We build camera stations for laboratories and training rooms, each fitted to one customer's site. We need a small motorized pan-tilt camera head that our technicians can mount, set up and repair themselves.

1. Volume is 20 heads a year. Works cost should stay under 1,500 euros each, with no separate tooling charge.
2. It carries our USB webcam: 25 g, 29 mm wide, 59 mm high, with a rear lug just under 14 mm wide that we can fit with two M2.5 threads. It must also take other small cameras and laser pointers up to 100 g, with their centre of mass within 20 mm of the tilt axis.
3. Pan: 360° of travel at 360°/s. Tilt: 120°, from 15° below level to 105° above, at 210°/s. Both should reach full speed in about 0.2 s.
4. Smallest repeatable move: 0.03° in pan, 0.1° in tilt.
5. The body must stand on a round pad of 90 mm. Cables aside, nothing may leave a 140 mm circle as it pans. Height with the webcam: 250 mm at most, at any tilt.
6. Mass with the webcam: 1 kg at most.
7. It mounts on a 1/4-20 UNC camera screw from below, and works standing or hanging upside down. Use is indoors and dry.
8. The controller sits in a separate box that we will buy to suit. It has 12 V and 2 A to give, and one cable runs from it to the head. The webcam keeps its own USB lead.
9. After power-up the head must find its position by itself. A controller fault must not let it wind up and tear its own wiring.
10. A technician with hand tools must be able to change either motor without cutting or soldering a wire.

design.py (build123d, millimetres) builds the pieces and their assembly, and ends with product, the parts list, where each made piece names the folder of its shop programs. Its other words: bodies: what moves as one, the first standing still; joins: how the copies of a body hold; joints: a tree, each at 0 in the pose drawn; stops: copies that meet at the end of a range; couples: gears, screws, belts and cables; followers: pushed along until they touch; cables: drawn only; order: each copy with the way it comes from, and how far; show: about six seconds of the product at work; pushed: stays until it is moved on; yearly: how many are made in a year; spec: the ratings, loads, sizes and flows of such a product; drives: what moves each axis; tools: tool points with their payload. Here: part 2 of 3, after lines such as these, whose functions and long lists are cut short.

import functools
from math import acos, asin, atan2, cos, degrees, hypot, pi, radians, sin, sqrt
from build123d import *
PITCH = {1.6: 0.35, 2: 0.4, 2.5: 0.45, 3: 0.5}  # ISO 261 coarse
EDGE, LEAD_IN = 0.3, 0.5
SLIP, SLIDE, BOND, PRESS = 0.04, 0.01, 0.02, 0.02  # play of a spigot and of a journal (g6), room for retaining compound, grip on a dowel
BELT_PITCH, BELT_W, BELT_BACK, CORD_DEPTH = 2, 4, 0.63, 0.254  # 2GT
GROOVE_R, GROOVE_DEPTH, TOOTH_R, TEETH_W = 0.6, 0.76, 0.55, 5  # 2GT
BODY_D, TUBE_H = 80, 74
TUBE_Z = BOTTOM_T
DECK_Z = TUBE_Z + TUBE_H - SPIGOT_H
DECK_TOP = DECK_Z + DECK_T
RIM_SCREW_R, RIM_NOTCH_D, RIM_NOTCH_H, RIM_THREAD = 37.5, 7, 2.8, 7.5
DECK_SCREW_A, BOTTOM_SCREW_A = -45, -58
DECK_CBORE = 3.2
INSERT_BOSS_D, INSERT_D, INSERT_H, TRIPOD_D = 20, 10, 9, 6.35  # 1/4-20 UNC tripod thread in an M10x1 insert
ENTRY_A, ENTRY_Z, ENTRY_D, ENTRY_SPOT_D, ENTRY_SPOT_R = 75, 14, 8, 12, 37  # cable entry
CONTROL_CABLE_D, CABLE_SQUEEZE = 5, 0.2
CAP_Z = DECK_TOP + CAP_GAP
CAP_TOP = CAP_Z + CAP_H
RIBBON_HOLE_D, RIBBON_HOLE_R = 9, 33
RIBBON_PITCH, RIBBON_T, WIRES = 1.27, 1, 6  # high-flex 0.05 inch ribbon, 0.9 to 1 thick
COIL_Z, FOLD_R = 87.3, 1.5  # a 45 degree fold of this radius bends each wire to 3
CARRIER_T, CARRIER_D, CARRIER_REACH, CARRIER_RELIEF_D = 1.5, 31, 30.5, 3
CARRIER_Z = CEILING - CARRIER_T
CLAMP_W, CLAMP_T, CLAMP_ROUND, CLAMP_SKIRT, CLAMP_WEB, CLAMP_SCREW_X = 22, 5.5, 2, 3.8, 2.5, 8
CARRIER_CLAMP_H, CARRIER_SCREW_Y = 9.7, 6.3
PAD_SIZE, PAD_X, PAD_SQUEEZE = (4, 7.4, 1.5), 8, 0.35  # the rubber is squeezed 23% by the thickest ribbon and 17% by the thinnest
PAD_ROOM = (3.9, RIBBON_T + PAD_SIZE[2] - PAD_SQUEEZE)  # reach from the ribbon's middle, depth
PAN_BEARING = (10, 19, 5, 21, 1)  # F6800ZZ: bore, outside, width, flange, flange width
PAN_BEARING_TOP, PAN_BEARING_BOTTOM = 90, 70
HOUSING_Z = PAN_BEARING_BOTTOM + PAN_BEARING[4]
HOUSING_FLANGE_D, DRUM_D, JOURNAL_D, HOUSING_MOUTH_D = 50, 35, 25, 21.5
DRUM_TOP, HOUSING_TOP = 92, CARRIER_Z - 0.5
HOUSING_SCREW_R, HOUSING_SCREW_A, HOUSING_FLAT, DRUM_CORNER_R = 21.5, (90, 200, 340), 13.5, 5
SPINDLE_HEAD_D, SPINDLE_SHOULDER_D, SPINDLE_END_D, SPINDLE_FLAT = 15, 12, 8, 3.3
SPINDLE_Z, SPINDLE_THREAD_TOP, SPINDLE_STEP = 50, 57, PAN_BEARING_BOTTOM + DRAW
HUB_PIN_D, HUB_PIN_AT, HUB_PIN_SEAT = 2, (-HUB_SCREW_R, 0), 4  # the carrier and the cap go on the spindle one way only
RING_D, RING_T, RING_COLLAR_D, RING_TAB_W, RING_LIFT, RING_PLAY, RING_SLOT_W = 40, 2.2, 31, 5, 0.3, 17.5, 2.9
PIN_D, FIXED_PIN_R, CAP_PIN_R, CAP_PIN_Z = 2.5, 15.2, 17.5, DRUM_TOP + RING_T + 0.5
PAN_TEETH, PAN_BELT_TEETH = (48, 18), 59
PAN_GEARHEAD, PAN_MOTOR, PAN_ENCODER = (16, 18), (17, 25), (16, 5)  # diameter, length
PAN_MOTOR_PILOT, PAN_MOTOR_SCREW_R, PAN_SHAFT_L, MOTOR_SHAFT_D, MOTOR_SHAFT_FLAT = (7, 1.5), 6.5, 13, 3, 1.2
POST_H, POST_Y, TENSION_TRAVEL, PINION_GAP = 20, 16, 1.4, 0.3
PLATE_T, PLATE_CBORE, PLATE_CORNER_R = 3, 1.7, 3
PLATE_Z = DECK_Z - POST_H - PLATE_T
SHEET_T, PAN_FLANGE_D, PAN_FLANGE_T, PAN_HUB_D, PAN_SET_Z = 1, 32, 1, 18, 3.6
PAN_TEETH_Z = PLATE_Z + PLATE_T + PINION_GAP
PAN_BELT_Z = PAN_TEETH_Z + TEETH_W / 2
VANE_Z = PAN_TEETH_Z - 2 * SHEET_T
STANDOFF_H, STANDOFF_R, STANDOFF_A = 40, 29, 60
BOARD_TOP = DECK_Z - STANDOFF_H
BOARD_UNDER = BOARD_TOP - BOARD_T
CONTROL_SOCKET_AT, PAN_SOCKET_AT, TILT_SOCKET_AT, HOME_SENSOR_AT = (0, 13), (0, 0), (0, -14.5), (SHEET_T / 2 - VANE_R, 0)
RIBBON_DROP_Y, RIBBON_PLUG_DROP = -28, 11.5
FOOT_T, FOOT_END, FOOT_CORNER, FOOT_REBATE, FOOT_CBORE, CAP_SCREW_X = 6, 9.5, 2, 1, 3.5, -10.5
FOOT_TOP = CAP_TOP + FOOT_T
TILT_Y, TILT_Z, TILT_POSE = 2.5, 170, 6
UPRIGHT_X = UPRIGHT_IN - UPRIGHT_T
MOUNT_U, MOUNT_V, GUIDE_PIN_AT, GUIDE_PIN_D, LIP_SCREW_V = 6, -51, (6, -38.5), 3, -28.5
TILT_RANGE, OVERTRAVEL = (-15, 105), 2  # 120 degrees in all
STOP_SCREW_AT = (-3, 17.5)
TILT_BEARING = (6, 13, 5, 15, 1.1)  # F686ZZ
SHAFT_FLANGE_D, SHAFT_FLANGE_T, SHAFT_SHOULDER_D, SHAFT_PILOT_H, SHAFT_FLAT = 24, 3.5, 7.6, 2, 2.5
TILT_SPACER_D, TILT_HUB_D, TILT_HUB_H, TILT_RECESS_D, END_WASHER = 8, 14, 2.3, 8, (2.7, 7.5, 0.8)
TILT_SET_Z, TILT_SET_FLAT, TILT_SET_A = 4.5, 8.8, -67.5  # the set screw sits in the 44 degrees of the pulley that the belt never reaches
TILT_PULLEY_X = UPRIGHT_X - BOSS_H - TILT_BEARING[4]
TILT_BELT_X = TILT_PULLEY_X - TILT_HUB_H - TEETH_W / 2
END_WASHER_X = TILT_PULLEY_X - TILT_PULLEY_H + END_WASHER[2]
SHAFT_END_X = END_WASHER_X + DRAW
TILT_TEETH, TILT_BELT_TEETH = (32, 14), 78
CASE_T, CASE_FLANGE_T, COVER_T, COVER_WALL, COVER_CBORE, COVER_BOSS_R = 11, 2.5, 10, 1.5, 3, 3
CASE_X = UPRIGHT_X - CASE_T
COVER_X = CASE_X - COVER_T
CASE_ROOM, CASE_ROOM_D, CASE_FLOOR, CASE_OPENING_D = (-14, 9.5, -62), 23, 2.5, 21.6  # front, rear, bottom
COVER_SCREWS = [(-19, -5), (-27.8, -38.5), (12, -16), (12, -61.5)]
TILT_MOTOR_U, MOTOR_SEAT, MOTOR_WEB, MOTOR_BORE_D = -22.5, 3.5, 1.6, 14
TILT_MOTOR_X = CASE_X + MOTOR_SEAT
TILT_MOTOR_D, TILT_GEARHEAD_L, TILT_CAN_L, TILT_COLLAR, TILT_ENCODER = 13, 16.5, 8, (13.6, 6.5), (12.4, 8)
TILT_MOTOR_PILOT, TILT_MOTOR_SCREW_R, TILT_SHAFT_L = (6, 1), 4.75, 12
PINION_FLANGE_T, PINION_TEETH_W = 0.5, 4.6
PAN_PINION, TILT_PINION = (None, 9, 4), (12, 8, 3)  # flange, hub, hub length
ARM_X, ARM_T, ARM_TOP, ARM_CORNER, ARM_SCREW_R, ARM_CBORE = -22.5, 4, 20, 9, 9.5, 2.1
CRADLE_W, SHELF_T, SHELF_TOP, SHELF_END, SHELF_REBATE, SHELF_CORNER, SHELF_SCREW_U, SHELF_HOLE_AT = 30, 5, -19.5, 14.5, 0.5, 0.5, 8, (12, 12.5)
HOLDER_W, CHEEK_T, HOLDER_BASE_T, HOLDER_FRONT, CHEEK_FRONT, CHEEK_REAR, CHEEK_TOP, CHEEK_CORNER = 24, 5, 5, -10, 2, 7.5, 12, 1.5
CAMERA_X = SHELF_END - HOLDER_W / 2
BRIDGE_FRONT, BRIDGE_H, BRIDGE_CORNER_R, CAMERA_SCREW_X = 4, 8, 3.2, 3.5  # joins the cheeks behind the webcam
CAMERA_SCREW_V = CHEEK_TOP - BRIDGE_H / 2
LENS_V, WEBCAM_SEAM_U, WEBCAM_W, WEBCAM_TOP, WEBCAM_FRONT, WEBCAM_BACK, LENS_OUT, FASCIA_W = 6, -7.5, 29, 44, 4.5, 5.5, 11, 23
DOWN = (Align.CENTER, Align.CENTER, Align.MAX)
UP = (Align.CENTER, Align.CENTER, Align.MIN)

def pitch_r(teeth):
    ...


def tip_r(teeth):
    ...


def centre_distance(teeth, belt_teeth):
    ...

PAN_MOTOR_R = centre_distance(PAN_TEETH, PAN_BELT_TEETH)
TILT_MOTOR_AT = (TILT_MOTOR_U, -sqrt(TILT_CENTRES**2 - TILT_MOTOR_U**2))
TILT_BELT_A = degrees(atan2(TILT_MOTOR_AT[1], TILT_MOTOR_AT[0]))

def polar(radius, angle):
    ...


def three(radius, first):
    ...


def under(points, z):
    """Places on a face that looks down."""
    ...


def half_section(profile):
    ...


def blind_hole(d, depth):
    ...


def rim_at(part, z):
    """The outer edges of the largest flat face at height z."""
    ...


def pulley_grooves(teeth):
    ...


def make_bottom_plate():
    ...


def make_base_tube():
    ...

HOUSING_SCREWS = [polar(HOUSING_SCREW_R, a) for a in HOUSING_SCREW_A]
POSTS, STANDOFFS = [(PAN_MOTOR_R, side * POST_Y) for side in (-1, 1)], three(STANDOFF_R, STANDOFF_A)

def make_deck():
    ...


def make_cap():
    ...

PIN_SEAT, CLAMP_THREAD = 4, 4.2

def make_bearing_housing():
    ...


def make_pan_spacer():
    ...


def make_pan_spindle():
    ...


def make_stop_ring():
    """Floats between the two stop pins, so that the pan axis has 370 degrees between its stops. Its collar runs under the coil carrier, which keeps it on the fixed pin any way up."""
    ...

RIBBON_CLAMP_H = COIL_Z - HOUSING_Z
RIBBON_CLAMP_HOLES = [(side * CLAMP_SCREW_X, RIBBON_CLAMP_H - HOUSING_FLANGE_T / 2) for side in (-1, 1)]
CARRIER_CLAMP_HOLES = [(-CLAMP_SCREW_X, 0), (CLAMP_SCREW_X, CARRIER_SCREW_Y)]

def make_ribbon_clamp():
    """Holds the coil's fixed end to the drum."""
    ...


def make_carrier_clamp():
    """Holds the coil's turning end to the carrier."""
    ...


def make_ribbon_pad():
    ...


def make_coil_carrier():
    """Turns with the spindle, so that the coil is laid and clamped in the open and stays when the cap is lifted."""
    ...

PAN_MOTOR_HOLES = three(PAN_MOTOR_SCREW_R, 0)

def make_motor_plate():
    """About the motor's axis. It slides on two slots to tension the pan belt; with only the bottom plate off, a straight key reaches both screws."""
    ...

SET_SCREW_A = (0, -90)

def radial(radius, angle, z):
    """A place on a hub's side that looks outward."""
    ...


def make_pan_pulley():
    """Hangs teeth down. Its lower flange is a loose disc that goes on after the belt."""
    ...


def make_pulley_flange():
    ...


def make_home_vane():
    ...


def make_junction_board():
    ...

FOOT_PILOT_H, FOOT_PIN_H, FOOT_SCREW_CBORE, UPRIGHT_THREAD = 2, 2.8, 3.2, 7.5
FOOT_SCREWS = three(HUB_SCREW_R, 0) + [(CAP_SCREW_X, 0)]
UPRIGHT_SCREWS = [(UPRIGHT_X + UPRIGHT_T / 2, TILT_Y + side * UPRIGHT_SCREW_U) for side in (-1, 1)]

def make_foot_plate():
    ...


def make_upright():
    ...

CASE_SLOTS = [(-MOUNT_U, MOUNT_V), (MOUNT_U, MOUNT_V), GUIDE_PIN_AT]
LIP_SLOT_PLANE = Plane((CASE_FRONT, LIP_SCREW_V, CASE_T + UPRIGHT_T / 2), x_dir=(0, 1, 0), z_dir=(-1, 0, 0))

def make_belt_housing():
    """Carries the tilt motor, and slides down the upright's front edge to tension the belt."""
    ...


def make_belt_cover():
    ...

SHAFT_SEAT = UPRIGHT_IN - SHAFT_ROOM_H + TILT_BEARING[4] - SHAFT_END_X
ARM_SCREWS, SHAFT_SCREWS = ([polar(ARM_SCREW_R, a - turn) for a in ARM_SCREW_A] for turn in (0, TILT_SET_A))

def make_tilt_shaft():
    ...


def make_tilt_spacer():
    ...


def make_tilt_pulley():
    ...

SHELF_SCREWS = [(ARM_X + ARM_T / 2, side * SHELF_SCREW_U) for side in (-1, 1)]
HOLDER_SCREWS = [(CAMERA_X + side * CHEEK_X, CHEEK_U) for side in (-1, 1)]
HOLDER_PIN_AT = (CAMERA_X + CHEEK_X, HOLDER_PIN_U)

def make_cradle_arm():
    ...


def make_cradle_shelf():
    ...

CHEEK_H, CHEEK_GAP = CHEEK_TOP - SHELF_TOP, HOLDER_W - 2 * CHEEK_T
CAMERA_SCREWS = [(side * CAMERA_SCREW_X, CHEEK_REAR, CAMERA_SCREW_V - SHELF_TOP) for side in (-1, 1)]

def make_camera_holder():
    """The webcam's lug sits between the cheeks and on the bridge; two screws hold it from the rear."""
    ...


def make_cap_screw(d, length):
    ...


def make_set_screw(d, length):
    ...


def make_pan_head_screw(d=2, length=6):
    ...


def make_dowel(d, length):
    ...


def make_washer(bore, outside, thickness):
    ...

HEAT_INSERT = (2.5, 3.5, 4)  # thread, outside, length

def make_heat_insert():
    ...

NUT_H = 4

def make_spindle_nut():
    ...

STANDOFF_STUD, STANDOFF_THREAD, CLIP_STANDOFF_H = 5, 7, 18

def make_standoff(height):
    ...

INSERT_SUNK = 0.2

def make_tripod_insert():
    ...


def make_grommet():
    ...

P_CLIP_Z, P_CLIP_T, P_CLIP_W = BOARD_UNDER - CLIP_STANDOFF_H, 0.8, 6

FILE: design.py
def make_cable_clip():
    """A P-clip that grips the control cable behind the grommet."""
    loop = (STANDOFF_R * sin(radians(ENTRY_A - STANDOFF_A)), ENTRY_Z - P_CLIP_Z)
    with BuildPart() as clip:
        with BuildSketch(Plane.YZ):
            Polygon((-3, 0), (-3, -2 * P_CLIP_T), (loop[0], -2 * P_CLIP_T), (loop[0], 0), align=None)
            with Locations(loop):
                Circle(CONTROL_CABLE_D / 2 + P_CLIP_T + 0.15)
                Circle((CONTROL_CABLE_D - CABLE_SQUEEZE) / 2, mode=Mode.SUBTRACT)
        extrude(amount=P_CLIP_W / 2, both=True)
        Hole(3.2 / 2)
    return clip.part


# ---- Bought: bearings, with the flange's outer face on z = 0
def race(size):
    """The balls' circle and their diameter."""
    return (size[0] + size[1]) / 2, 0.24 * (size[1] - size[0])


def make_inner_ring(size):
    (bore, _, width, *_), (circle, ball) = size, race(size)
    with BuildPart() as ring:
        revolve(half_section([(bore, 0, 0.15), (circle - 0.7 * ball, 0), (circle - 0.7 * ball, width), (bore, width, 0.15)]), Axis.Z)
        with Locations((0, 0, width / 2)):
            Torus(circle / 2, ball / 2 + 0.02, mode=Mode.SUBTRACT)
    return ring.part


def make_outer_ring(size):  # shields and balls are one solid with it
    (_, outside, width, flange, flange_w), (circle, ball) = size, race(size)
    lip, land, sunk, shield = circle - 0.7 * ball + 0.2, circle + 0.7 * ball, 0.3, 0.3
    with BuildPart() as ring:
        revolve(half_section([(lip, sunk), (outside - 1.6, sunk), (outside - 1.6, 0), (flange, 0), (flange, flange_w), (outside, flange_w), (outside, width, EDGE), (outside - 1.6, width),
                              (outside - 1.6, width - sunk), (lip, width - sunk), (lip, width - sunk - shield), (land, width - sunk - shield), (land, sunk + shield), (lip, sunk + shield)]), Axis.Z)
        with Locations((0, 0, width / 2)), PolarLocations(circle / 2, 9, start_angle=20):
            Sphere(ball / 2, rotation=(0, 0, 180))
    return ring.part


# ---- Bought: gearmotors, with the gearhead's face on z = 0 and the shaft along +z; gears and windings are left out
MOTOR_THREAD = 3.5
TILT_MOTOR_HOLES = [(0, side * TILT_MOTOR_SCREW_R) for side in (-1, 1)]


def make_gearhead(d, length, pilot, holes):
    with BuildPart() as gearhead:
        revolve(half_section([(0, -length), (d, -length, 0.2), (d, 0, 0.2), (pilot[0] - 0.02, 0), (pilot[0] - 0.02, pilot[1], 0.2), (MOTOR_SHAFT_D + 0.06, pilot[1]), (MOTOR_SHAFT_D + 0.06, -4),
                              (d - 5, -4), (d - 5, -6.1), (0, -6.1)]), Axis.Z)
        with Locations(*holes):
            blind_hole(1.6, MOTOR_THREAD)
    return gearhead.part


def make_output_shaft(d, length):
    with BuildPart() as shaft:
        revolve(half_section([(0, -6.05), (d - 5.2, -6.05), (d - 5.2, -4.05), (MOTOR_SHAFT_D, -4.05), (MOTOR_SHAFT_D, length, EDGE), (0, length)]), Axis.Z)
        with Locations((MOTOR_SHAFT_FLAT, 0, 2.5)):
            Box(1, MOTOR_SHAFT_D, length, align=(Align.MIN, Align.CENTER, Align.MIN), mode=Mode.SUBTRACT)
    return shaft.part


def make_motor_can(d, start, length):
    with BuildPart() as can:
        revolve(half_section([(0, -start - length), (d, -start - length, 0.2), (d, -start, 0.2), (0, -start)]), Axis.Z)
    return can.part


PAN_ENCODER_Z = -PAN_GEARHEAD[1] - PAN_MOTOR[1] - PAN_ENCODER[1] / 2


def make_pan_encoder():
    with BuildPart() as encoder:
        with Locations((0, 0, PAN_ENCODER_Z)):
            Cylinder(PAN_ENCODER[0] / 2, PAN_ENCODER[1])
            Box(PAN_ENCODER[0] / 2 + 0.5, 9, 3, align=(Align.MAX, Align.CENTER, Align.CENTER))
    return encoder.part


TILT_COLLAR_Z = -TILT_GEARHEAD_L - TILT_CAN_L
TILT_ENCODER_Z = TILT_COLLAR_Z - TILT_COLLAR[1]
ENCODER_SOCKET, ENCODER_PLUG = (9.4, 4.4, 3.3), (8, 3.2, 4)  # six-way PicoBlade, in the encoder's underside
ENCODER_SOCKET_FLOOR = Location((0, -2, TILT_ENCODER_Z - TILT_ENCODER[1] / 2), (90, 0, 0))


def make_tilt_encoder():
    """The motor's brush cap with its terminal block, and the encoder behind it."""
    end = TILT_ENCODER_Z - TILT_ENCODER[1]
    with BuildPart() as encoder:
        revolve(half_section([(0, end), (TILT_ENCODER[0], end), (TILT_ENCODER[0], TILT_ENCODER_Z), (TILT_COLLAR[0], TILT_ENCODER_Z, EDGE), (TILT_COLLAR[0], TILT_COLLAR_Z, EDGE), (0, TILT_COLLAR_Z)]), Axis.Z)
        fillet(rim_at(encoder.part, end), 0.6)
        with BuildSketch(Plane.XY.offset(TILT_ENCODER_Z - 0.5)):
            RectangleRounded(5, 8.5, 0.6, align=(Align.CENTER, Align.MIN), rotation=30)
        extrude(amount=5)
        with Locations(*[radial(TILT_COLLAR[0] / 2 + 0.4, a, TILT_ENCODER_Z + 3) for a in (15, 50, 85)]):
            Cylinder(0.7, 1.5, align=DOWN)
        with Locations(ENCODER_SOCKET_FLOOR):
            Box(*ENCODER_SOCKET, align=UP)
            plug_room(ENCODER_PLUG, ENCODER_SOCKET[1] / 2 + 0.2, TILT_ENCODER[0] / 2)
    return encoder.part


def pinion_half_w(size):
    return PINION_TEETH_W / 2 + PINION_FLANGE_T if size[0] else TEETH_W / 2


def pinion_set_z(size):
    return pinion_half_w(size) + size[2] / 2


def make_pinion(teeth, size):
    """A stock pulley, with the middle of its teeth on z = 0. Its hub points away from the gearhead, so that the belt pulls close to the output bearing."""
    (flange, hub, hub_h), half = size, pinion_half_w(size)
    with BuildPart() as pinion:
        Cylinder(tip_r(teeth), 2 * half)
        extrude(pulley_grooves(teeth), half, both=True, mode=Mode.SUBTRACT)
        if flange:
            with Locations(*[(0, 0, side * (half - PINION_FLANGE_T / 2)) for side in (-1, 1)]):
                Cylinder(flange / 2, PINION_FLANGE_T)
        revolve(half_section([(0, half), (hub, half), (hub, half + hub_h, EDGE), (0, half + hub_h)]), Axis.Z)
        Hole((MOTOR_SHAFT_D + SLIDE) / 2)
        with Locations(radial(hub / 2, 0, pinion_set_z(size))):
            blind_hole(2, hub / 2)
    return pinion.part


def belt_teeth(teeth, count, phase):
    """Each tooth's centre, for a large pulley at the origin with a groove at the angle phase and a small one on +x, and the angle of a groove of the small one."""
    big, small = map(pitch_r, teeth)
    distance, sunk = centre_distance(teeth, count), CORD_DEPTH + GROOVE_DEPTH - GROOVE_R
    leave = degrees(acos((big - small) / distance))
    span, wrap_big, wrap_small = distance * sin(radians(leave)), big * radians(360 - 2 * leave), small * radians(2 * leave)
    centres, groove = [], 0
    for k in range(count):
        s = (big * radians(phase - leave)) % BELT_PITCH + k * BELT_PITCH
        if s < wrap_big:
            centres.append(Vector(polar(big - sunk, leave + degrees(s / big))))
        elif s < wrap_big + span:
            centres.append(Vector(polar(big - sunk, -leave)) + polar(s - wrap_big, 90 - leave))
        elif s < wrap_big + span + wrap_small:
            groove = degrees((s - wrap_big - span) / small) - leave
            centres.append(Vector(distance, 0) + polar(small - sunk, groove))
        else:
            centres.append(Vector(distance, 0) + polar(small - sunk, leave) + polar(s - wrap_big - span - wrap_small, 90 + leave))
    return centres, groove


def make_belt(teeth, count, phase):
    distance = centre_distance(teeth, count)
    leave = degrees(acos((pitch_r(teeth[0]) - pitch_r(teeth[1])) / distance))
    with BuildPart() as belt:
        with BuildSketch():
            for lift, mode in ((BELT_BACK, Mode.ADD), (0.01, Mode.SUBTRACT)):
                big = [Vector(polar(tip_r(teeth[0]) + lift, a)) for a in (leave, 180, -leave)]
                small = [Vector(distance, 0) + polar(tip_r(teeth[1]) + lift, a) for a in (-leave, 0, leave)]
                with BuildLine():
                    ThreePointArc(*big)
                    Line(big[2], small[0])
                    ThreePointArc(*small)
                    Line(small[2], big[0])
                make_face(mode=mode)
            with Locations(*belt_teeth(teeth, count, phase)[0]):
                Circle(TOOTH_R)
        extrude(amount=BELT_W / 2, both=True)
    return belt.part


# ---- Bought: parts on the board, standing on z = 0
IDC_SOCKET, IDC_PLUG, PH_SOCKET, PH_PLUG, SOCKET_FLOOR = (15.2, 8.8, 9), (12.4, 6.2, 11.5), (25.9, 4.5, 6), (24.7, 3.3, 6.5), 2.4
HOME_SENSOR, HOME_SLOT = (13.5, 6, 10.5), (5, 7.5)


def plug_room(plug, key_reach, depth):
    Box(plug[0] - SLIP, plug[1] - SLIP, depth, align=UP, mode=Mode.SUBTRACT)
    Box(4.2, key_reach, depth, align=(Align.CENTER, Align.MIN, Align.MIN), mode=Mode.SUBTRACT)


def make_socket(size, plug):
    with BuildPart() as socket:
        Box(*size, align=UP)
        with Locations((0, 0, SOCKET_FLOOR)):
            plug_room(plug, size[1], size[2])
    return socket.part


def make_plug(size):
    with BuildPart() as plug:
        Box(*size, align=UP)
        Box(3.8, size[1] / 2 + 0.6, size[2] / 2, align=(Align.CENTER, Align.MIN, Align.MIN))
    return plug.part


def make_home_sensor():
    with BuildPart() as sensor:
        Box(*HOME_SENSOR, align=UP)
        with Locations((0, 0, HOME_SENSOR[2])):
            Box(HOME_SLOT[0], HOME_SENSOR[1], HOME_SLOT[1], align=DOWN, mode=Mode.SUBTRACT)
    return sensor.part


# ---- Bought: the webcam, with its lens along +z and its seam on z = 0
WEBCAM_WALL, WEBCAM_CROWN, WEBCAM_BOARD_Z = 1.2, 70, -2
BARREL_D, BEZEL, LENS_WELL_D, LENS_D = (27.6, 22.6), (20.4, 15.2), 9, 6.5
LEAD_OUT = (0, WEBCAM_TOP - 7, -WEBCAM_BACK - 3)
LUG_W, LUG_FACE, LUG_SEAT, KNUCKLE_D = CHEEK_GAP - 0.1, WEBCAM_SEAM_U - BRIDGE_FRONT, CHEEK_TOP - LENS_V, 6
LUG_INSERTS = under([(side * CAMERA_SCREW_X, CAMERA_SCREW_V - LENS_V) for side in (-1, 1)], LUG_FACE)
BUTTON = (22, 0.6, 3.5)  # the bar along the top: width, height, depth


def webcam_outline(inset=0):
    half, top = WEBCAM_W / 2 - inset, WEBCAM_TOP - inset
    with BuildSketch() as outline:
        with BuildLine():
            ThreePointArc((-half, 0), (0, -half), (half, 0))
            Line((half, 0), (half, top - 1.5))
            ThreePointArc((half, top - 1.5), (0, top), (-half, top - 1.5))
            Line((-half, top - 1.5), (-half, 0))
        make_face()
        fillet(outline.vertices().group_by(Axis.Y)[-1], 3.6 - inset)
    return outline.sketch


@functools.cache
def webcam_face():
    with BuildPart() as face:
        extrude(webcam_outline(), WEBCAM_FRONT + 1)
        with Locations((0, 0, WEBCAM_FRONT - WEBCAM_CROWN)):
            Cylinder(WEBCAM_CROWN, 4 * WEBCAM_TOP, rotation=(90, 0, 0), mode=Mode.INTERSECT)
        fillet(face.faces().sort_by(Axis.Z)[-1].edges(), 2)
        extrude(webcam_outline(WEBCAM_WALL), WEBCAM_WALL, mode=Mode.SUBTRACT)
    return face.part


def fascia_zone():
    with BuildSketch() as zone:
        Rectangle(FASCIA_W, WEBCAM_TOP + 1, align=(Align.CENTER, Align.MIN))
        Circle(BARREL_D[0] / 2 + 0.1, mode=Mode.SUBTRACT)
    return Pos(Z=WEBCAM_WALL + 0.4) * zone.sketch


def make_webcam_front():
    base, tip = BARREL_D[0] / 2, BARREL_D[1] / 2
    with BuildPart() as front:
        add(webcam_face())
        extrude(fascia_zone(), WEBCAM_FRONT, mode=Mode.SUBTRACT)
        with BuildSketch(Plane.XZ):
            with BuildLine():
                Polyline((base, WEBCAM_FRONT - 0.3), (base, WEBCAM_WALL + 0.2), (0, WEBCAM_WALL + 0.2), (0, LENS_OUT - 1), (BEZEL[0] / 2, LENS_OUT - 1), (BEZEL[0] / 2, LENS_OUT), (tip - 0.6, LENS_OUT))
                Spline((tip - 0.6, LENS_OUT), (tip + 0.2, LENS_OUT - 1.2), (tip + 0.7, LENS_OUT - 3.5), (tip + 1.3, WEBCAM_FRONT + 1), (base, WEBCAM_FRONT - 0.3))
            make_face()
        revolve(axis=Axis.Z)
        Hole(LENS_D / 2)
        revolve(half_section([(LENS_D, LENS_OUT - 2.2), (LENS_WELL_D, LENS_OUT - 2.2), (LENS_WELL_D, LENS_OUT - 1.6), (BEZEL[1], LENS_OUT - 1), (LENS_D, LENS_OUT - 1)]), Axis.Z, mode=Mode.SUBTRACT)
    return front.part


def make_webcam_fascia():
    with BuildPart() as fascia:
        add(webcam_face())
        extrude(fascia_zone(), WEBCAM_FRONT, mode=Mode.INTERSECT)
        with BuildSketch():
            with Locations((0, WEBCAM_TOP - 6)):
                Circle(0.5)  # microphone
            with Locations((0, 17)):
                SlotOverall(4.8, 0.9, rotation=90)  # activity lamp
        extrude(amount=WEBCAM_FRONT, mode=Mode.SUBTRACT)
    return fascia.part


def make_webcam_back():
    with BuildPart() as back:
        extrude(webcam_outline(), -WEBCAM_BACK)
        fillet(rim_at(back.part, -WEBCAM_BACK), 2)
        with BuildSketch(Plane.YZ):  # the lug of its desk clip
            with Locations((LUG_SEAT + KNUCKLE_D, -WEBCAM_BACK)):
                Rectangle(BRIDGE_H + KNUCKLE_D, -LUG_FACE - WEBCAM_BACK, align=(Align.MAX, Align.MAX))
            with Locations((LUG_SEAT + KNUCKLE_D / 2, LUG_FACE)):
                SlotCenterToCenter(2, KNUCKLE_D, rotation=90)
        extrude(amount=LUG_W / 2, both=True)
        with BuildSketch():
            add(Pos(Y=BUTTON[1]) * webcam_outline())
            Rectangle(BUTTON[0], 2 * WEBCAM_TOP, align=(Align.CENTER, Align.MIN), mode=Mode.INTERSECT)
        extrude(amount=-BUTTON[2])
        with Locations(LEAD_OUT):
            Cone(2.2, 3, 3.5, align=UP)
        extrude(webcam_outline(WEBCAM_WALL), WEBCAM_WALL - WEBCAM_BACK, mode=Mode.SUBTRACT)
        with Locations(*LUG_INSERTS):
            blind_hole(HEAT_INSERT[1], HEAT_INSERT[2] + 1.5)
    return back.part


def make_webcam_board():
    with BuildPart() as board:
        extrude(Pos(Z=WEBCAM_BOARD_Z) * webcam_outline(WEBCAM_WALL), -1)
        with Locations((0, 0, WEBCAM_BOARD_Z)):
            Box(11, 11, 3, align=UP)
            with Locations((0, WEBCAM_TOP / 2)):
                Box(9, 9, 1, align=UP)
    return board.part


def make_webcam_lens():
    with BuildPart() as lens:
        with Locations((0, 0, WEBCAM_BOARD_Z + 3)):
            Cylinder(LENS_D / 2, LENS_OUT - 4 - WEBCAM_BOARD_Z, align=UP)
        fillet(lens.edges().sort_by(Axis.Z)[-1], 1.2)
    return lens.part


def make_webcam_bezel():
    with BuildPart() as bezel:
        revolve(half_section([(BEZEL[1], LENS_OUT - 1), (BEZEL[0], LENS_OUT - 1), (BEZEL[0], LENS_OUT + 0.3, EDGE), (BEZEL[1], LENS_OUT)]), Axis.Z)
    return bezel.part


# ---- Places
CRADLE = Location((0, TILT_Y, TILT_Z), (-TILT_POSE, 0, 0))
SIDEWAYS = Location(Plane.YZ)
OVER = Rot(0, 180, 0)


def on_upright(x, u=0, v=0):
    """On the tilt drive's plane at x: u to the rear of the tilt axis, v above it, z along +x."""
    return Pos(x, TILT_Y + u, TILT_Z + v) * SIDEWAYS


def on_cradle(x, u=0, v=0):
    return CRADLE * Pos(x, u, v) * SIDEWAYS


TILT_PHASE = TILT_POSE + TILT_BELT_A - 180
TILT_MOTOR_PLACE = on_upright(TILT_MOTOR_X, *TILT_MOTOR_AT) * OVER
TILT_PINION_TURN = Rot(Z=(180 - TILT_BELT_A + belt_teeth(TILT_TEETH, TILT_BELT_TEETH, TILT_PHASE)[1]) % (360 / TILT_TEETH[1]))
TILT_PINION_PLACE = TILT_MOTOR_PLACE * Pos(Z=TILT_MOTOR_X - TILT_BELT_X) * TILT_PINION_TURN
TILT_PULLEY_PLACE = on_cradle(TILT_PULLEY_X) * Rot(Z=TILT_SET_A) * Rot(180, 0, 0)
ENCODER_PLUG_PLACE = TILT_MOTOR_PLACE * ENCODER_SOCKET_FLOOR
PAN_PULLEY_PLACE = Location((0, 0, PAN_BEARING_BOTTOM), (180, 0, 0))
RIBBON_CLAMP_PLACE = Location(Plane((0, -HOUSING_FLAT, COIL_Z), x_dir=(-1, 0, 0), z_dir=(0, -1, 0)))
CARRIER_CLAMP_PLACE = Location(Plane((CARRIER_REACH, 0, COIL_Z), x_dir=(0, 1, 0), z_dir=(1, 0, 0)))
PAN_MOTOR_PLACE = Pos(PAN_MOTOR_R, 0, PLATE_Z)
PAN_PINION_TURN = Rot(Z=belt_teeth(PAN_TEETH, PAN_BELT_TEETH, 0)[1] % (360 / PAN_TEETH[1]))
PAN_PINION_PLACE = Pos(PAN_MOTOR_R, 0, PAN_BELT_Z) * PAN_PINION_TURN
WEBCAM_PLACE = CRADLE * Location((CAMERA_X, WEBCAM_SEAM_U, LENS_V), (90, 0, 0))
CONTROL_SOCKET, TILT_SOCKET, PAN_SOCKET = under([CONTROL_SOCKET_AT, TILT_SOCKET_AT, PAN_SOCKET_AT], BOARD_UNDER)
PAN_SOCKET *= Rot(Z=90)
SEATED = Pos(Z=SOCKET_FLOOR)

if __name__ == "__main__":
    pad, heat_insert = make_ribbon_pad(), make_heat_insert()
    pan_inner, pan_outer, tilt_inner, tilt_outer = (make(size) for size in (PAN_BEARING, TILT_BEARING) for make in (make_inner_ring, make_outer_ring))
    pan_bearings = [Pos(Z=PAN_BEARING_TOP) * OVER, Pos(Z=PAN_BEARING_BOTTOM)]
    tilt_bearings = [on_upright(SHAFT_END_X + SHAFT_SEAT) * OVER, on_upright(TILT_PULLEY_X)]
    ribbon_socket, ribbon_plug = make_socket(IDC_SOCKET, IDC_PLUG), make_plug(IDC_PLUG)
    assembly = Compound(children=[
        Location() * make_bottom_plate(),  # Bottom plate-1
        Location() * make_tripod_insert(),  # Tripod insert-1
        *[place * make_cap_screw(2.5, 8) for place in under(three(RIM_SCREW_R, BOTTOM_SCREW_A), RIM_NOTCH_H)],  # Rim screw
        Pos(Z=TUBE_Z) * make_base_tube(),  # Base tube-1
        radial(ENTRY_SPOT_R, ENTRY_A, ENTRY_Z) * make_grommet(),  # Grommet-1
        Pos(Z=DECK_Z) * make_deck(),  # Deck-1
        *[Pos(*at, DECK_TOP - RIM_NOTCH_H) * make_cap_screw(2.5, 8) for at in three(RIM_SCREW_R, DECK_SCREW_A)],  # Rim screw
        Pos(Z=HOUSING_Z) * make_bearing_housing(),  # Bearing housing-1
        *[Pos(*at, DECK_TOP - DECK_CBORE) * make_cap_screw(3, 8) for at in HOUSING_SCREWS],  # Deck screw
        *[place * pan_outer for place in pan_bearings],  # Pan bearing outer ring
        *[place * pan_inner for place in pan_bearings],  # Pan bearing inner ring
        Pos(Z=SPINDLE_Z) * make_pan_spindle(),  # Pan spindle-1
        Pos(*HUB_PIN_AT, CARRIER_Z - HUB_PIN_SEAT) * make_dowel(HUB_PIN_D, 8),  # Hub pin-1
        Pos(Z=PAN_BEARING_BOTTOM + PAN_BEARING[2]) * make_pan_spacer(),  # Pan spacer-1
        PAN_PULLEY_PLACE * make_pan_pulley(),  # Pan pulley-1
        *[PAN_PULLEY_PLACE * radial(seat + 4, a, PAN_SET_Z) * make_set_screw(3, 4) for a, seat in zip(SET_SCREW_A, (SPINDLE_FLAT, SPINDLE_END_D / 2))],  # Pan set screw
        Pos(Z=PAN_TEETH_Z - SHEET_T) * make_pulley_flange(),  # Pulley flange-1
        Pos(Z=VANE_Z) * make_home_vane(),  # Home vane-1
        Pos(Z=VANE_Z - NUT_H) * make_spindle_nut(),  # Spindle nut-1
        Pos(-FIXED_PIN_R, 0, DRUM_TOP - PIN_SEAT) * make_dowel(PIN_D, 6),  # Fixed stop pin-1
        Pos(Z=DRUM_TOP) * make_stop_ring(),  # Stop ring-1
        RIBBON_CLAMP_PLACE * make_ribbon_clamp(),  # Ribbon clamp-1
        *[RIBBON_CLAMP_PLACE * Pos(*at, CLAMP_WEB) * make_cap_screw(2, 6) for at in RIBBON_CLAMP_HOLES],  # Clamp screw
        Pos(Z=CARRIER_Z) * make_coil_carrier(),  # Coil carrier-1
        CARRIER_CLAMP_PLACE * make_carrier_clamp(),  # Carrier clamp-1
        *[CARRIER_CLAMP_PLACE * Pos(*at, CLAMP_WEB) * make_cap_screw(2, 4) for at in CARRIER_CLAMP_HOLES],  # Carrier screw
        *[place * Pos(PAD_X, 0, PAD_ROOM[1] - PAD_SIZE[2]) * pad for place in (RIBBON_CLAMP_PLACE, CARRIER_CLAMP_PLACE)],  # Ribbon pad
        *[Pos(*at, DECK_Z - POST_H) * make_standoff(POST_H) for at in POSTS],  # Post
        PAN_MOTOR_PLACE * make_motor_plate(),  # Motor plate-1
        *[place * make_cap_screw(3, 8) for place in under(POSTS, PLATE_Z)],  # Plate screw
        PAN_MOTOR_PLACE * make_gearhead(*PAN_GEARHEAD, PAN_MOTOR_PILOT, PAN_MOTOR_HOLES),  # Pan gearhead-1
        PAN_MOTOR_PLACE * make_motor_can(PAN_MOTOR[0], PAN_GEARHEAD[1], PAN_MOTOR[1]),  # Pan motor-1
        PAN_MOTOR_PLACE * make_pan_encoder(),  # Pan encoder-1
        PAN_MOTOR_PLACE * PAN_PINION_TURN * make_output_shaft(PAN_GEARHEAD[0], PAN_SHAFT_L),  # Pan motor shaft-1
        *[PAN_MOTOR_PLACE * Pos(*at, PLATE_T - PLATE_CBORE) * make_cap_screw(1.6, 4) for at in PAN_MOTOR_HOLES],  # Pan motor screw
        PAN_PINION_PLACE * make_pinion(PAN_TEETH[1], PAN_PINION),  # Pan pinion-1
        PAN_PINION_PLACE * radial(MOTOR_SHAFT_FLAT + 3, 0, pinion_set_z(PAN_PINION)) * make_set_screw(2, 3),  # Pinion set screw-1
        Pos(Z=PAN_BELT_Z) * make_belt(PAN_TEETH, PAN_BELT_TEETH, 0),  # Pan belt-1
        *[Pos(*at, BOARD_TOP) * make_standoff(STANDOFF_H) for at in STANDOFFS],  # Standoff
        Location((0, 0, BOARD_TOP), (180, 0, 0)) * make_junction_board(),  # Junction board-1
        *[place * make_cap_screw(3, 6) for place in under(STANDOFFS[1:], BOARD_UNDER)],  # Board screw
        Pos(*STANDOFFS[0], P_CLIP_Z) * make_standoff(CLIP_STANDOFF_H),  # Clip standoff-1
        Location((*STANDOFFS[0], P_CLIP_Z), (0, 0, ENTRY_A)) * make_cable_clip(),  # Cable clip-1
        Pos(*STANDOFFS[0], P_CLIP_Z - 2 * P_CLIP_T) * OVER * make_cap_screw(3, 6),  # Cable clip screw-1
        Pos(*HOME_SENSOR_AT, BOARD_TOP) * make_home_sensor(),  # Home sensor-1
        CONTROL_SOCKET * make_socket(PH_SOCKET, PH_PLUG),  # Control socket-1
        CONTROL_SOCKET * SEATED * make_plug(PH_PLUG),  # Control plug-1
        *[place * ribbon_socket for place in (TILT_SOCKET, PAN_SOCKET)],  # Ribbon socket
        *[place * SEATED * ribbon_plug for place in (TILT_SOCKET, PAN_SOCKET)],  # Ribbon plug
        Pos(Z=CAP_Z) * make_cap(),  # Cap-1
        Pos(-CAP_PIN_R, 0, CAP_PIN_Z) * make_dowel(PIN_D, 8),  # Cap stop pin-1
        Pos(Z=CAP_TOP) * make_foot_plate(),  # Foot plate-1
        *[Pos(*at, FOOT_TOP - FOOT_CBORE) * make_cap_screw(2, 10) for at in FOOT_SCREWS[:3]],  # Hub screw
        Pos(CAP_SCREW_X, 0, FOOT_TOP - FOOT_CBORE) * make_cap_screw(2, 6),  # Cap screw-1
        on_upright(UPRIGHT_X) * make_upright(),  # Upright-1
        *[place * make_cap_screw(3, 8) for place in under(UPRIGHT_SCREWS, CAP_TOP + FOOT_SCREW_CBORE)],  # Upright screw
        on_upright(UPRIGHT_X - 3, *GUIDE_PIN_AT) * make_dowel(GUIDE_PIN_D, 8),  # Guide pin-1
        *[place * tilt_outer for place in tilt_bearings],  # Tilt bearing outer ring
        *[place * tilt_inner for place in tilt_bearings],  # Tilt bearing inner ring
        on_cradle(SHAFT_END_X) * Rot(Z=TILT_SET_A) * make_tilt_shaft(),  # Tilt shaft-1
        on_cradle(TILT_PULLEY_X + TILT_BEARING[2]) * make_tilt_spacer(),  # Tilt spacer-1
        TILT_PULLEY_PLACE * make_tilt_pulley(),  # Tilt pulley-1
        TILT_PULLEY_PLACE * radial(SHAFT_FLAT + 6, 0, TILT_SET_Z) * make_set_screw(2.5, 6),  # Tilt set screw-1
        on_cradle(END_WASHER_X) * OVER * make_washer(*END_WASHER),  # End washer-1
        on_cradle(END_WASHER_X - END_WASHER[2]) * OVER * make_cap_screw(2.5, 6),  # End screw-1
        on_upright(CASE_X) * make_belt_housing(),  # Belt housing-1
        *[on_upright(UPRIGHT_X - CASE_FLOOR, *at) * OVER * make_cap_screw(3, 10) for at in CASE_SLOTS[:2]],  # Housing screw
        on_upright(CASE_X) * Location(LIP_SLOT_PLANE) * make_pan_head_screw(),  # Lip screw-1
        TILT_MOTOR_PLACE * make_gearhead(TILT_MOTOR_D, TILT_GEARHEAD_L, TILT_MOTOR_PILOT, TILT_MOTOR_HOLES),  # Tilt gearhead-1
        TILT_MOTOR_PLACE * make_motor_can(TILT_MOTOR_D, TILT_GEARHEAD_L, TILT_CAN_L),  # Tilt motor-1
        TILT_MOTOR_PLACE * make_tilt_encoder(),  # Tilt encoder-1
        ENCODER_PLUG_PLACE * make_plug(ENCODER_PLUG),  # Encoder plug-1
        TILT_MOTOR_PLACE * TILT_PINION_TURN * make_output_shaft(TILT_MOTOR_D, TILT_SHAFT_L),  # Tilt motor shaft-1
        *[TILT_MOTOR_PLACE * Pos(*at, MOTOR_WEB) * make_cap_screw(1.6, 4) for at in TILT_MOTOR_HOLES],  # Tilt motor screw
        TILT_PINION_PLACE * make_pinion(TILT_TEETH[1], TILT_PINION),  # Tilt pinion-1
        TILT_PINION_PLACE * radial(MOTOR_SHAFT_FLAT + 3, 0, pinion_set_z(TILT_PINION)) * make_set_screw(2, 3),  # Pinion set screw-2
        on_upright(TILT_BELT_X) * OVER * Rot(Z=180 - TILT_BELT_A) * make_belt(TILT_TEETH, TILT_BELT_TEETH, TILT_PHASE),  # Tilt belt-1
        on_upright(COVER_X) * make_belt_cover(),  # Belt cover-1
        *[on_upright(COVER_X + COVER_CBORE, *at) * OVER * make_cap_screw(2, 12) for at in COVER_SCREWS],  # Cover screw
        on_cradle(ARM_X) * make_cradle_arm(),  # Cradle arm-1
        *[on_cradle(ARM_X + ARM_T - ARM_CBORE, *at) * make_cap_screw(2, 5) for at in ARM_SCREWS],  # Arm screw

        on_cradle(ARM_X, *STOP_SCREW_AT) * OVER * make_cap_screw(2.5, 4),  # Stop screw-1
        CRADLE * Pos(Z=SHELF_TOP - SHELF_T) * make_cradle_shelf(),  # Cradle shelf-1
        *[CRADLE * place * make_cap_screw(2, 8) for place in under(SHELF_SCREWS, SHELF_TOP - SHELF_T)],  # Shelf screw
        CRADLE * Pos(*HOLDER_PIN_AT, SHELF_TOP + HOLDER_BASE_T - 8) * make_dowel(PIN_D, 8),  # Holder pin-1
        CRADLE * Pos(CAMERA_X, 0, SHELF_TOP) * make_camera_holder(),  # Camera holder-1
        *[CRADLE * place * make_cap_screw(2, 10) for place in under(HOLDER_SCREWS, SHELF_TOP - SHELF_T)],  # Holder screw
        *[CRADLE * Pos(CAMERA_X, 0, SHELF_TOP) * Location(at, (-90, 0, 0)) * make_cap_screw(2.5, 8) for at in CAMERA_SCREWS],  # Camera screw
        *[WEBCAM_PLACE * place * heat_insert for place in LUG_INSERTS],  # Camera insert
        WEBCAM_PLACE * make_webcam_back(),  # Webcam back-1
        WEBCAM_PLACE * make_webcam_board(),  # Webcam board-1
        WEBCAM_PLACE * make_webcam_front(),  # Webcam front-1
        WEBCAM_PLACE * make_webcam_fascia(),  # Webcam fascia-1
        WEBCAM_PLACE * make_webcam_lens(),  # Webcam lens-1
        WEBCAM_PLACE * make_webcam_bezel(),  # Webcam bezel-1
    ])


# ---- Cables
def point(body, at, way):
    return [body, [round(v, 2) for v in at], [round(v, 3) for v in Vector(way).normalized()]]


def ribbon(path):
    """Six wires side by side along stations (body, middle, heading, way of the row from the blue edge). In a fold the row lies at 45 degrees to the heading."""
    finishes = ["#4a9fdc plastic", *["#b9d4ec plastic"] * 3, "#b8303c plastic", "#b9d4ec plastic"]
    wires = [[] for _ in finishes]
    for body, at, way, row in path:
        way = Vector(way).normalized()
        step = Vector(row) * RIBBON_PITCH / way.cross(Vector(row)).length
        for k, wire in enumerate(wires):
            wire.append(point(body, Vector(at) + step * (k - (WIRES - 1) / 2), way))
    return [{"d": RIBBON_T, "finish": finish, "through": wire} for finish, wire in zip(finishes, wires)]


def fold(body, place, height, to_coil):
    """The stations through a clamp: under the pad, half a turn about the diagonal, and out along the channel."""
    along, across, out = Vector(-1, 1, 0).normalized(), Vector(-1, -1, 0).normalized(), Vector(0, 0, 1)
    centre = Vector(pi * FOLD_R / sqrt(2), 0, RIBBON_T / 2 + FOLD_R)
    stations = [(Vector(CLAMP_W / 2, 0, RIBBON_T / 2), Vector(-1, 0, 0), Vector(0, 1, 0))]
    stations += [(centre + (along * a + across * sin(a) - out * cos(a)) * FOLD_R, along + across * cos(a) + out * sin(a), along) for a in (0, pi / 2, pi)]
    stations += [(Vector(0, height, centre.Z + FOLD_R), Vector(0, 1, 0), Vector(-1, 0, 0))]
    sign, moved = -1 if to_coil else 1, lambda v: (place * Pos(v)).position
    return [(body, moved(at), (moved(way) - place.position) * sign, (place.position - moved(row)) * sign) for at, way, row in stations[::sign]]


def coil_r(angle):
    (a0, r0), (a1, r1) = COIL_R[:2] if angle < COIL_R[1][0] else COIL_R[1:]
    return r0 + (r1 - r0) * (angle - a0) / (a1 - a0)


PLUG_Z = BOARD_UNDER - RIBBON_PLUG_DROP
COIL_R = ((45, 35), (315, 28.3), (1260, 20.5))  # degrees and radii of the 3.75 loose turns under the cap, good for 220 degrees each way
COIL = [("head" if a < COIL_R[-1][0] / 2 else "base", (*polar(coil_r(a), a), COIL_Z), (*polar(1, a + 91.5), 0), (0, 0, 1)) for a in range(COIL_R[0][0], COIL_R[-1][0] + 1, 45)]
# A harness of its own, with a plug at each end. The encoder's plug passes the cap's hole end first, and both plugs pass the deck's slot.
TILT_RIBBON = [
    ("head", (ENCODER_PLUG_PLACE * Pos(Z=ENCODER_PLUG[2])).position, (-0.4, 0, -1), (0, 1, 0)),
    ("head", (-8, -19.7, 110.9), (-1, 0, 0.05), (0, 1, 0)),
    ("head", (-12.5, -19.6, 111.5), (-1, 0, 0), (0, 1, 0)),
    ("head", (-16.8, -20, 107.5), (0, -0.1, -1), (0, 1, -0.05)),
    ("head", (-12.5, -21.3, 103.3), (1, -0.1, 0), (0, 1, -0.15)),
    ("head", (-3, -22.2, 104.2), (1, 0, 0.1), (0, 0.7, -0.7)),
    ("head", (8, -21, 105), (0.93, 0.37, 0), (0, 0.1, -1)),
    ("head", (17, -14.7, 104.7), (0.75, 0.66, 0), (0.45, -0.5, -0.73)),
    ("head", (24.5, -7.3, 104.7), (0.7, 0.7, 0.05), (0.6, -0.65, -0.45)),
    ("head", (29.3, -2.7, 104.9), (0.8, 0.6, -0.05), (0.55, -0.8, -0.15)),
    ("head", (RIBBON_HOLE_R + 0.5, 0, CAP_TOP), (0.15, 0.05, -1), (0.25, -1, 0)),
    *fold("head", CARRIER_CLAMP_PLACE, CARRIER_CLAMP_H - 2, True),
    *COIL,
    ("base", (*polar(DRUM_D / 2 + 0.7, 222), COIL_Z), (0.75, -0.66, 0), (0, 0, 1)),
    *fold("base", RIBBON_CLAMP_PLACE, RIBBON_CLAMP_H, False),
    ("base", (0, RIBBON_DROP_Y, PLATE_Z), (0, 0, -1), (-1, 0, 0)),
    ("base", (0, RIBBON_DROP_Y, PLUG_Z + 6), (0, 0, -1), (-1, 0, 0)),
    ("base", (0, RIBBON_DROP_Y + 6, PLUG_Z), (0, 1, 0), (-1, 0, 0)),
    ("base", (0, TILT_SOCKET_AT[1] - IDC_PLUG[1] / 2, PLUG_Z), (0, 1, 0), (-1, 0, 0))]
PAN_RIBBON = [
    ("base", (PAN_MOTOR_R - PAN_ENCODER[0] / 2 - 0.5, 0, PLATE_Z + PAN_ENCODER_Z), (-1, 0, 0.5), (0, 1, 0)),
    ("base", (10, 0, 16), (-0.5, 0, 1), (0, 1, 0)),
    ("base", (PAN_SOCKET_AT[0] + IDC_PLUG[1] / 2, 0, PLUG_Z), (-1, 0, 0.1), (0, 1, 0))]
ENTRY_WAY, JACKET_END, CORES, CORE_PITCH = (*polar(1, ENTRY_A), 0), 24.5, 12, 2
CONTROL_CABLE = {"d": CONTROL_CABLE_D, "finish": "#c4d2d2 plastic", "through": [
    point("base", (*polar(JACKET_END, ENTRY_A), ENTRY_Z), ENTRY_WAY), point("base", (*polar(BODY_D / 2, ENTRY_A), ENTRY_Z), ENTRY_WAY), point("base", (20, 51, 11.5), (0.75, 0.65, -0.2)),
    point("base", (37, 66, 8), (0.8, 0.6, -0.15)), point("base", (58, 79, 4.5), (0.9, 0.45, -0.1)), point("base", (95, 91, CONTROL_CABLE_D / 2), (1, 0.2, 0))]}
CONTROL_CORES = [{"d": 0.9, "finish": "grey plastic", "through": [
    point("base", Vector(*polar(JACKET_END, ENTRY_A), ENTRY_Z + 1 - k % 3) + polar(k // 3 - 1.5, ENTRY_A - 90), (*polar(-1, ENTRY_A), 0)),
    point("base", ((k - (CORES - 1) / 2) * CORE_PITCH, CONTROL_SOCKET_AT[1], BOARD_UNDER - SOCKET_FLOOR - PH_PLUG[2]), (0, 0, 1))]} for k in range(CORES)]
WEBCAM_LEAD = {"d": 3, "finish": "black rubber", "through": [
    point("cradle", (WEBCAM_PLACE * Pos(LEAD_OUT)).position, (0, 1, -0.1)), point("cradle", (9, 16, 207), (0.5, 0.8, -0.6)), point("cradle", (14, 32, 178), (-0.05, 0.4, -1)),
    point("base", (11, 48, 142), (0, 0.45, -1)), point("base", (25, 80, 81), (0.2, 0.5, -1)), point("base", (31, 102, 36), (0.25, 0.5, -1)), point("base", (66, 128, 1.5), (0.9, 0.45, 0)),
    point("base", (90, 138, 1.5), (0.9, 0.35, 0))]}


# ---- The product
def copies(name, count):
    return [f"{name}-{k + 1}" for k in range(count)]


def made(name, material="aluminium 6061-T6", finish="black anodised", **more):
    return {name: {"folder": name.lower().replace(" ", "_"), "material": material, "finish": finish, **more}}


def bought(what, finish, material, grams, **more):
    return {"bought": what, "finish": finish, "material": material, "grams": grams, **more}


def thread(d, start, end, male=False, pitch=None):
    return {"male": male, "d": d, "pitch": pitch or PITCH[d], "from": list(start), "to": list(end)}


def face_threads(holes):
    return [thread(1.6, (*at, 0), (*at, -MOTOR_THREAD)) for at in holes]


def standoff(height, grams):
    return bought(f"hexagon standoff M3x{height}, male-female", "brass", "brass C360", grams,
                  threads=[thread(3, (0, 0, height), (0, 0, height + STANDOFF_STUD), True), thread(3, (0, 0, 0), (0, 0, STANDOFF_THREAD))])


def pinion_thread(size):
    return [thread(2, (size[1] / 2, 0, pinion_set_z(size)), (MOTOR_SHAFT_D / 2, 0, pinion_set_z(size)))]


def put(names, way=None, travel=30):
    return {"put": [names] if isinstance(names, str) else names, **({"from": list(way), "travel": travel} if way else {})}


def way_of(place):
    return (place * Pos(Z=1)).position - place.position


PAN_GEARMOTOR = "coreless DC motor 17 mm, 12 V 4 W, preloaded planetary gearhead 33:1 with output ball bearings for 30 N at 6 mm, encoder 256 lines"
TILT_GEARMOTOR = "coreless DC motor 13 mm, 12 V 1.5 W, preloaded planetary gearhead 67:1 with output ball bearings for 20 N at 6 mm, encoder 64 lines"
PAN_BEARING_NAME, TILT_BEARING_NAME = "flanged ball bearing F6800ZZ 10x19x5", "flanged ball bearing F686ZZ 6x13x5"
WEBCAM = "USB webcam, 2 megapixels, 5 V"
STAINLESS = "stainless steel 304"
# Studs, the nut and screws in metal are set with medium thread locker. The plate and housing screws, which set the belts, go in dry, and so do the camera screws: locker cracks ABS.
SCREWS = {"Rim screw": "ISO4762 M2.5x8", "Deck screw": "ISO4762 M3x8", "Pan set screw": "ISO4026 M3x4", "Spindle nut": "ISO4035 M8x1", "Fixed stop pin": "ISO2338 2.5x6", "Clamp screw": "ISO4762 M2x6",
          "Carrier screw": "ISO4762 M2x4", "Plate screw": "ISO4762 M3x8", "Pan motor screw": "ISO4762 M1.6x4", "Pinion set screw": "ISO4026 M2x3", "Board screw": "ISO4762 M3x6",
          "Cable clip screw": "ISO4762 M3x6", "Cap stop pin": "ISO2338 2.5x8", "Hub pin": "ISO2338 2x8", "Hub screw": "ISO4762 M2x10", "Cap screw": "ISO4762 M2x6",
          "Upright screw": "ISO4762 M3x8", "Guide pin": "ISO2338 3x8", "Tilt set screw": "ISO4026 M2.5x6", "End screw": "ISO4762 M2.5x6", "Housing screw": "ISO4762 M3x10", "Lip screw": "ISO7045 M2x6",
          "Tilt motor screw": "ISO4762 M1.6x4", "Cover screw": "ISO4762 M2x12", "Arm screw": "ISO4762 M2x5", "Stop screw": "ISO4762 M2.5x4", "Shelf screw": "ISO4762 M2x8", "Holder pin": "ISO2338 2.5x8",
          "Holder screw": "ISO4762 M2x10", "Camera screw": "ISO4762 M2.5x8"}
PAN_UNIT = ["Pan gearhead-1", "Pan motor-1", "Pan encoder-1", "Pan motor shaft-1"]
TILT_UNIT = ["Tilt gearhead-1", "Tilt motor-1", "Tilt encoder-1", "Tilt motor shaft-1"]
WEBCAM_UNIT = [f"Webcam {part}-1" for part in ("back", "board", "front", "fascia", "lens", "bezel")]
ABOVE, BELOW, RIGHT, LEFT, FRONT, REAR = (0, 0, 1), (0, 0, -1), (1, 0, 0), (-1, 0, 0), (0, -1, 0), (0, 1, 0)
CRADLE_UP, CRADLE_FRONT = way_of(CRADLE), way_of(WEBCAM_PLACE)

product = {
    "name": "Motorized pan-tilt camera head",
    "yearly": 20,
    "pieces": {
        **made("Bottom plate"), **made("Base tube", "aluminium 6063-T6"), **made("Deck"), **made("Cap"), **made("Bearing housing"),
        **made("Pan spindle", "stainless steel 303", "stainless steel"), **made("Stop ring", "acetal (POM)", "white plastic"), **made("Pan spacer", "stainless steel 303", "stainless steel"),
        **made("Ribbon clamp"), **made("Carrier clamp"), **made("Ribbon pad", "rubber EPDM", "black rubber"), **made("Coil carrier", STAINLESS, "stainless steel"),
        **made("Motor plate"), **made("Pan pulley", finish="aluminium"),
        **made("Pulley flange", STAINLESS, "stainless steel"), **made("Home vane", STAINLESS, "stainless steel"), **made("Junction board", "FR4", "green plastic"),
        **made("Foot plate"), **made("Upright"), **made("Belt housing"), **made("Belt cover"), **made("Tilt shaft", "stainless steel 303", "stainless steel"), **made("Tilt pulley", finish="aluminium"),
        **made("Tilt spacer", "stainless steel 303", "stainless steel"), **made("Cradle arm"), **made("Cradle shelf"), **made("Camera holder"),
        **{name: {"bought": size, "finish": "stainless steel"} for name, size in SCREWS.items()},
        "Tripod insert": bought("flanged threaded insert 1/4-20 UNC, M10x1 outside", "stainless steel", STAINLESS, 4.5,
                                threads=[thread(INSERT_D, (0, 0, INSERT_SUNK), (0, 0, INSERT_H), True, 1), thread(TRIPOD_D, (0, 0, INSERT_SUNK), (0, 0, INSERT_H), pitch=1.27)]),
        "Grommet": bought("rubber grommet, bore 5, hole 8, wall 2.5", "black rubber", "rubber CR", 0.4),
        "End washer": bought("washer 2.7x7.5x0.8", "stainless steel", STAINLESS, 0.2),
        "Post": standoff(POST_H, 4.2), "Standoff": standoff(STANDOFF_H, 8.7), "Clip standoff": standoff(CLIP_STANDOFF_H, 3.8),
        "Camera insert": {"bought": "INSERT M2.5x4", "finish": "brass"},
        "Cable clip": bought("nylon P-clip, bore 4.8", "white plastic", "PA6", 0.2),
        "Pan bearing outer ring": bought(PAN_BEARING_NAME, "steel", "bearing steel 100Cr6", 4.2), "Pan bearing inner ring": bought(PAN_BEARING_NAME, "steel", "bearing steel 100Cr6", 1.9),
        "Tilt bearing outer ring": bought(TILT_BEARING_NAME, "steel", "bearing steel 100Cr6", 2.1), "Tilt bearing inner ring": bought(TILT_BEARING_NAME, "steel", "bearing steel 100Cr6", 0.9),
        "Pan gearhead": bought(PAN_GEARMOTOR, "blackened steel", "steel C45", 22, threads=face_threads(PAN_MOTOR_HOLES)), "Pan motor": bought(PAN_GEARMOTOR, "steel", "steel DC01", 26),
        "Pan encoder": bought(PAN_GEARMOTOR, "black plastic", "PBT-GF30", 2), "Pan motor shaft": bought(PAN_GEARMOTOR, "steel", "stainless steel 420", 2),
        "Tilt gearhead": bought(TILT_GEARMOTOR, "blackened steel", "steel C45", 13, threads=face_threads(TILT_MOTOR_HOLES)), "Tilt motor": bought(TILT_GEARMOTOR, "aluminium", "steel DC01", 8),
        "Tilt encoder": bought(TILT_GEARMOTOR, "black plastic", "PBT-GF30", 5), "Tilt motor shaft": bought(TILT_GEARMOTOR, "steel", "stainless steel 420", 1.5),
        "Pan pinion": bought("timing pulley 2GT, 18 teeth, bore 3, no flanges", "aluminium", "aluminium 6061-T6", 1.6, threads=pinion_thread(PAN_PINION)),
        "Tilt pinion": bought("timing pulley 2GT, 14 teeth, bore 3, flanged", "aluminium", "aluminium 6061-T6", 1.2, threads=pinion_thread(TILT_PINION)),
        "Pan belt": bought("timing belt 118-2GT-4, glass cords", "black rubber", "rubber CR", 0.6), "Tilt belt": bought("timing belt 156-2GT-4, glass cords", "black rubber", "rubber CR", 0.8),
        "Home sensor": bought("slotted optical switch ITR9608-F, 5 V 17 mA", "black plastic", "PC", 0.7),
        "Control socket": bought("JST PH header B12B-PH-K, 2 A", "white plastic", "PA6", 0.7), "Control plug": bought("JST PH plug PHR-12, 2 A", "white plastic", "PA6", 0.8),
        "Ribbon socket": bought("IDC box header 2x3, 2.54 mm, 1 A", "black plastic", "PBT-GF30", 1.1), "Ribbon plug": bought("IDC ribbon plug 2x3, 2.54 mm, 1 A", "grey plastic", "PBT-GF30", 1.1),
        "Encoder plug": bought("PicoBlade plug, 6 ways, 1.25 mm, 1 A", "black plastic", "PBT-GF30", 0.1),
        "Webcam back": bought(WEBCAM, "black plastic", "ABS", 7),
        "Webcam board": bought(WEBCAM, "green plastic", "FR4", 8), "Webcam front": bought(WEBCAM, "black plastic", "ABS", 6), "Webcam fascia": bought(WEBCAM, "#4d4243 plastic", "acrylic", 2),
        "Webcam lens": bought(WEBCAM, "#1a2428 plastic", "glass", 1), "Webcam bezel": bought(WEBCAM, "aluminium", "aluminium 6061-T6", 0.5),
    },
    "bodies": {
        "base": ["Base tube-1"],
        "head": ["Pan spindle-1", "Hub pin-1", *copies("Pan bearing inner ring", 2), "Pan spacer-1", "Pulley flange-1", "Pan pulley-1", *copies("Pan set screw", 2), "Home vane-1", "Spindle nut-1",
                 "Coil carrier-1", "Carrier clamp-1", "Ribbon pad-2", *copies("Carrier screw", 2), "Encoder plug-1",
                 "Cap-1", "Cap stop pin-1", "Foot plate-1", *copies("Hub screw", 3), "Cap screw-1", "Upright-1", *copies("Upright screw", 2), "Guide pin-1",
                 *copies("Tilt bearing outer ring", 2), "Belt housing-1", *copies("Housing screw", 2), "Lip screw-1", *TILT_UNIT[:3], *copies("Tilt motor screw", 2), "Tilt belt-1",
                 "Belt cover-1", *copies("Cover screw", 4)],
        "cradle": ["Tilt shaft-1", *copies("Tilt bearing inner ring", 2), "Tilt spacer-1", "Tilt pulley-1", "Tilt set screw-1", "End washer-1", "End screw-1", "Cradle arm-1",
                   *copies("Arm screw", 3), "Stop screw-1", "Cradle shelf-1", *copies("Shelf screw", 2), "Holder pin-1", "Camera holder-1", *copies("Holder screw", 2),
                   *copies("Camera screw", 2), *copies("Camera insert", 2), *WEBCAM_UNIT],
        "pan pinion": ["Pan motor shaft-1", "Pan pinion-1", "Pinion set screw-1"],
        "tilt pinion": ["Tilt motor shaft-1", "Tilt pinion-1", "Pinion set screw-2"],
        "stop ring": ["Stop ring-1"],
    },
    "joins": [
        *[[ring, "Bearing housing-1", "glue"] for ring in copies("Pan bearing outer ring", 2)], *[[ring, "Upright-1", "glue"] for ring in copies("Tilt bearing outer ring", 2)],
        ["Fixed stop pin-1", "Bearing housing-1", "press"], ["Cap stop pin-1", "Cap-1", "press"], ["Guide pin-1", "Upright-1", "press"], ["Holder pin-1", "Camera holder-1", "press"],
        ["Hub pin-1", "Pan spindle-1", "press"], *[[insert, "Webcam back-1", "press"] for insert in copies("Camera insert", 2)],
        ["Grommet-1", "Base tube-1", "snap"], ["Ribbon pad-1", "Ribbon clamp-1", "glue"], ["Ribbon pad-2", "Carrier clamp-1", "glue"], ["Tripod insert-1", "Bottom plate-1", "glue"],
        *[[part, "Junction board-1", "solder"] for part in ("Home sensor-1", "Control socket-1", *copies("Ribbon socket", 2))],
        ["Control plug-1", "Control socket-1", "press"], ["Encoder plug-1", "Tilt encoder-1", "press"],
        *[[plug, socket, "press"] for plug, socket in zip(copies("Ribbon plug", 2), copies("Ribbon socket", 2))],
    ],
    # Pan and tilt have the controller's ranges. Their hard stops lie beyond: pan 5 degrees past each end, through the stop ring; tilt 2 degrees, by the stop screw.
    "joints": [
        {"name": "pan", "type": "hinge", "on": "base", "moves": "head", "at": [0, 0, PAN_BEARING_TOP], "axis": ABOVE, "range": [-180, 180]},
        {"name": "tilt", "type": "hinge", "on": "head", "moves": "cradle", "at": [UPRIGHT_X, TILT_Y, TILT_Z], "axis": LEFT, "range": [a - TILT_POSE for a in TILT_RANGE]},
        {"name": "pan pinion", "type": "hinge", "on": "base", "moves": "pan pinion", "at": PAN_MOTOR_PLACE.position, "axis": ABOVE},
        {"name": "tilt pinion", "type": "hinge", "on": "head", "moves": "tilt pinion", "at": TILT_MOTOR_PLACE.position, "axis": LEFT},
        {"name": "stop ring", "type": "hinge", "on": "base", "moves": "stop ring", "at": [0, 0, DRUM_TOP], "axis": ABOVE, "range": [-RING_PLAY, RING_PLAY]},
    ],
    "stops": [{"joint": "stop ring", "at": side * RING_PLAY, "between": ["Stop ring-1", "Fixed stop pin-1"]} for side in (-1, 1)],
    "couples": [
        {"follows": "pan pinion", "drive": "pan", "between": ["Pan pinion-1", "Pan pulley-1"], "belt": "Pan belt-1"},
        {"follows": "tilt pinion", "drive": "tilt", "between": ["Tilt pinion-1", "Tilt pulley-1"], "belt": "Tilt belt-1"},
    ],
    "followers": [{"joint": "stop ring", "between": ["Stop ring-1", "Cap stop pin-1"], "pushed": True}],
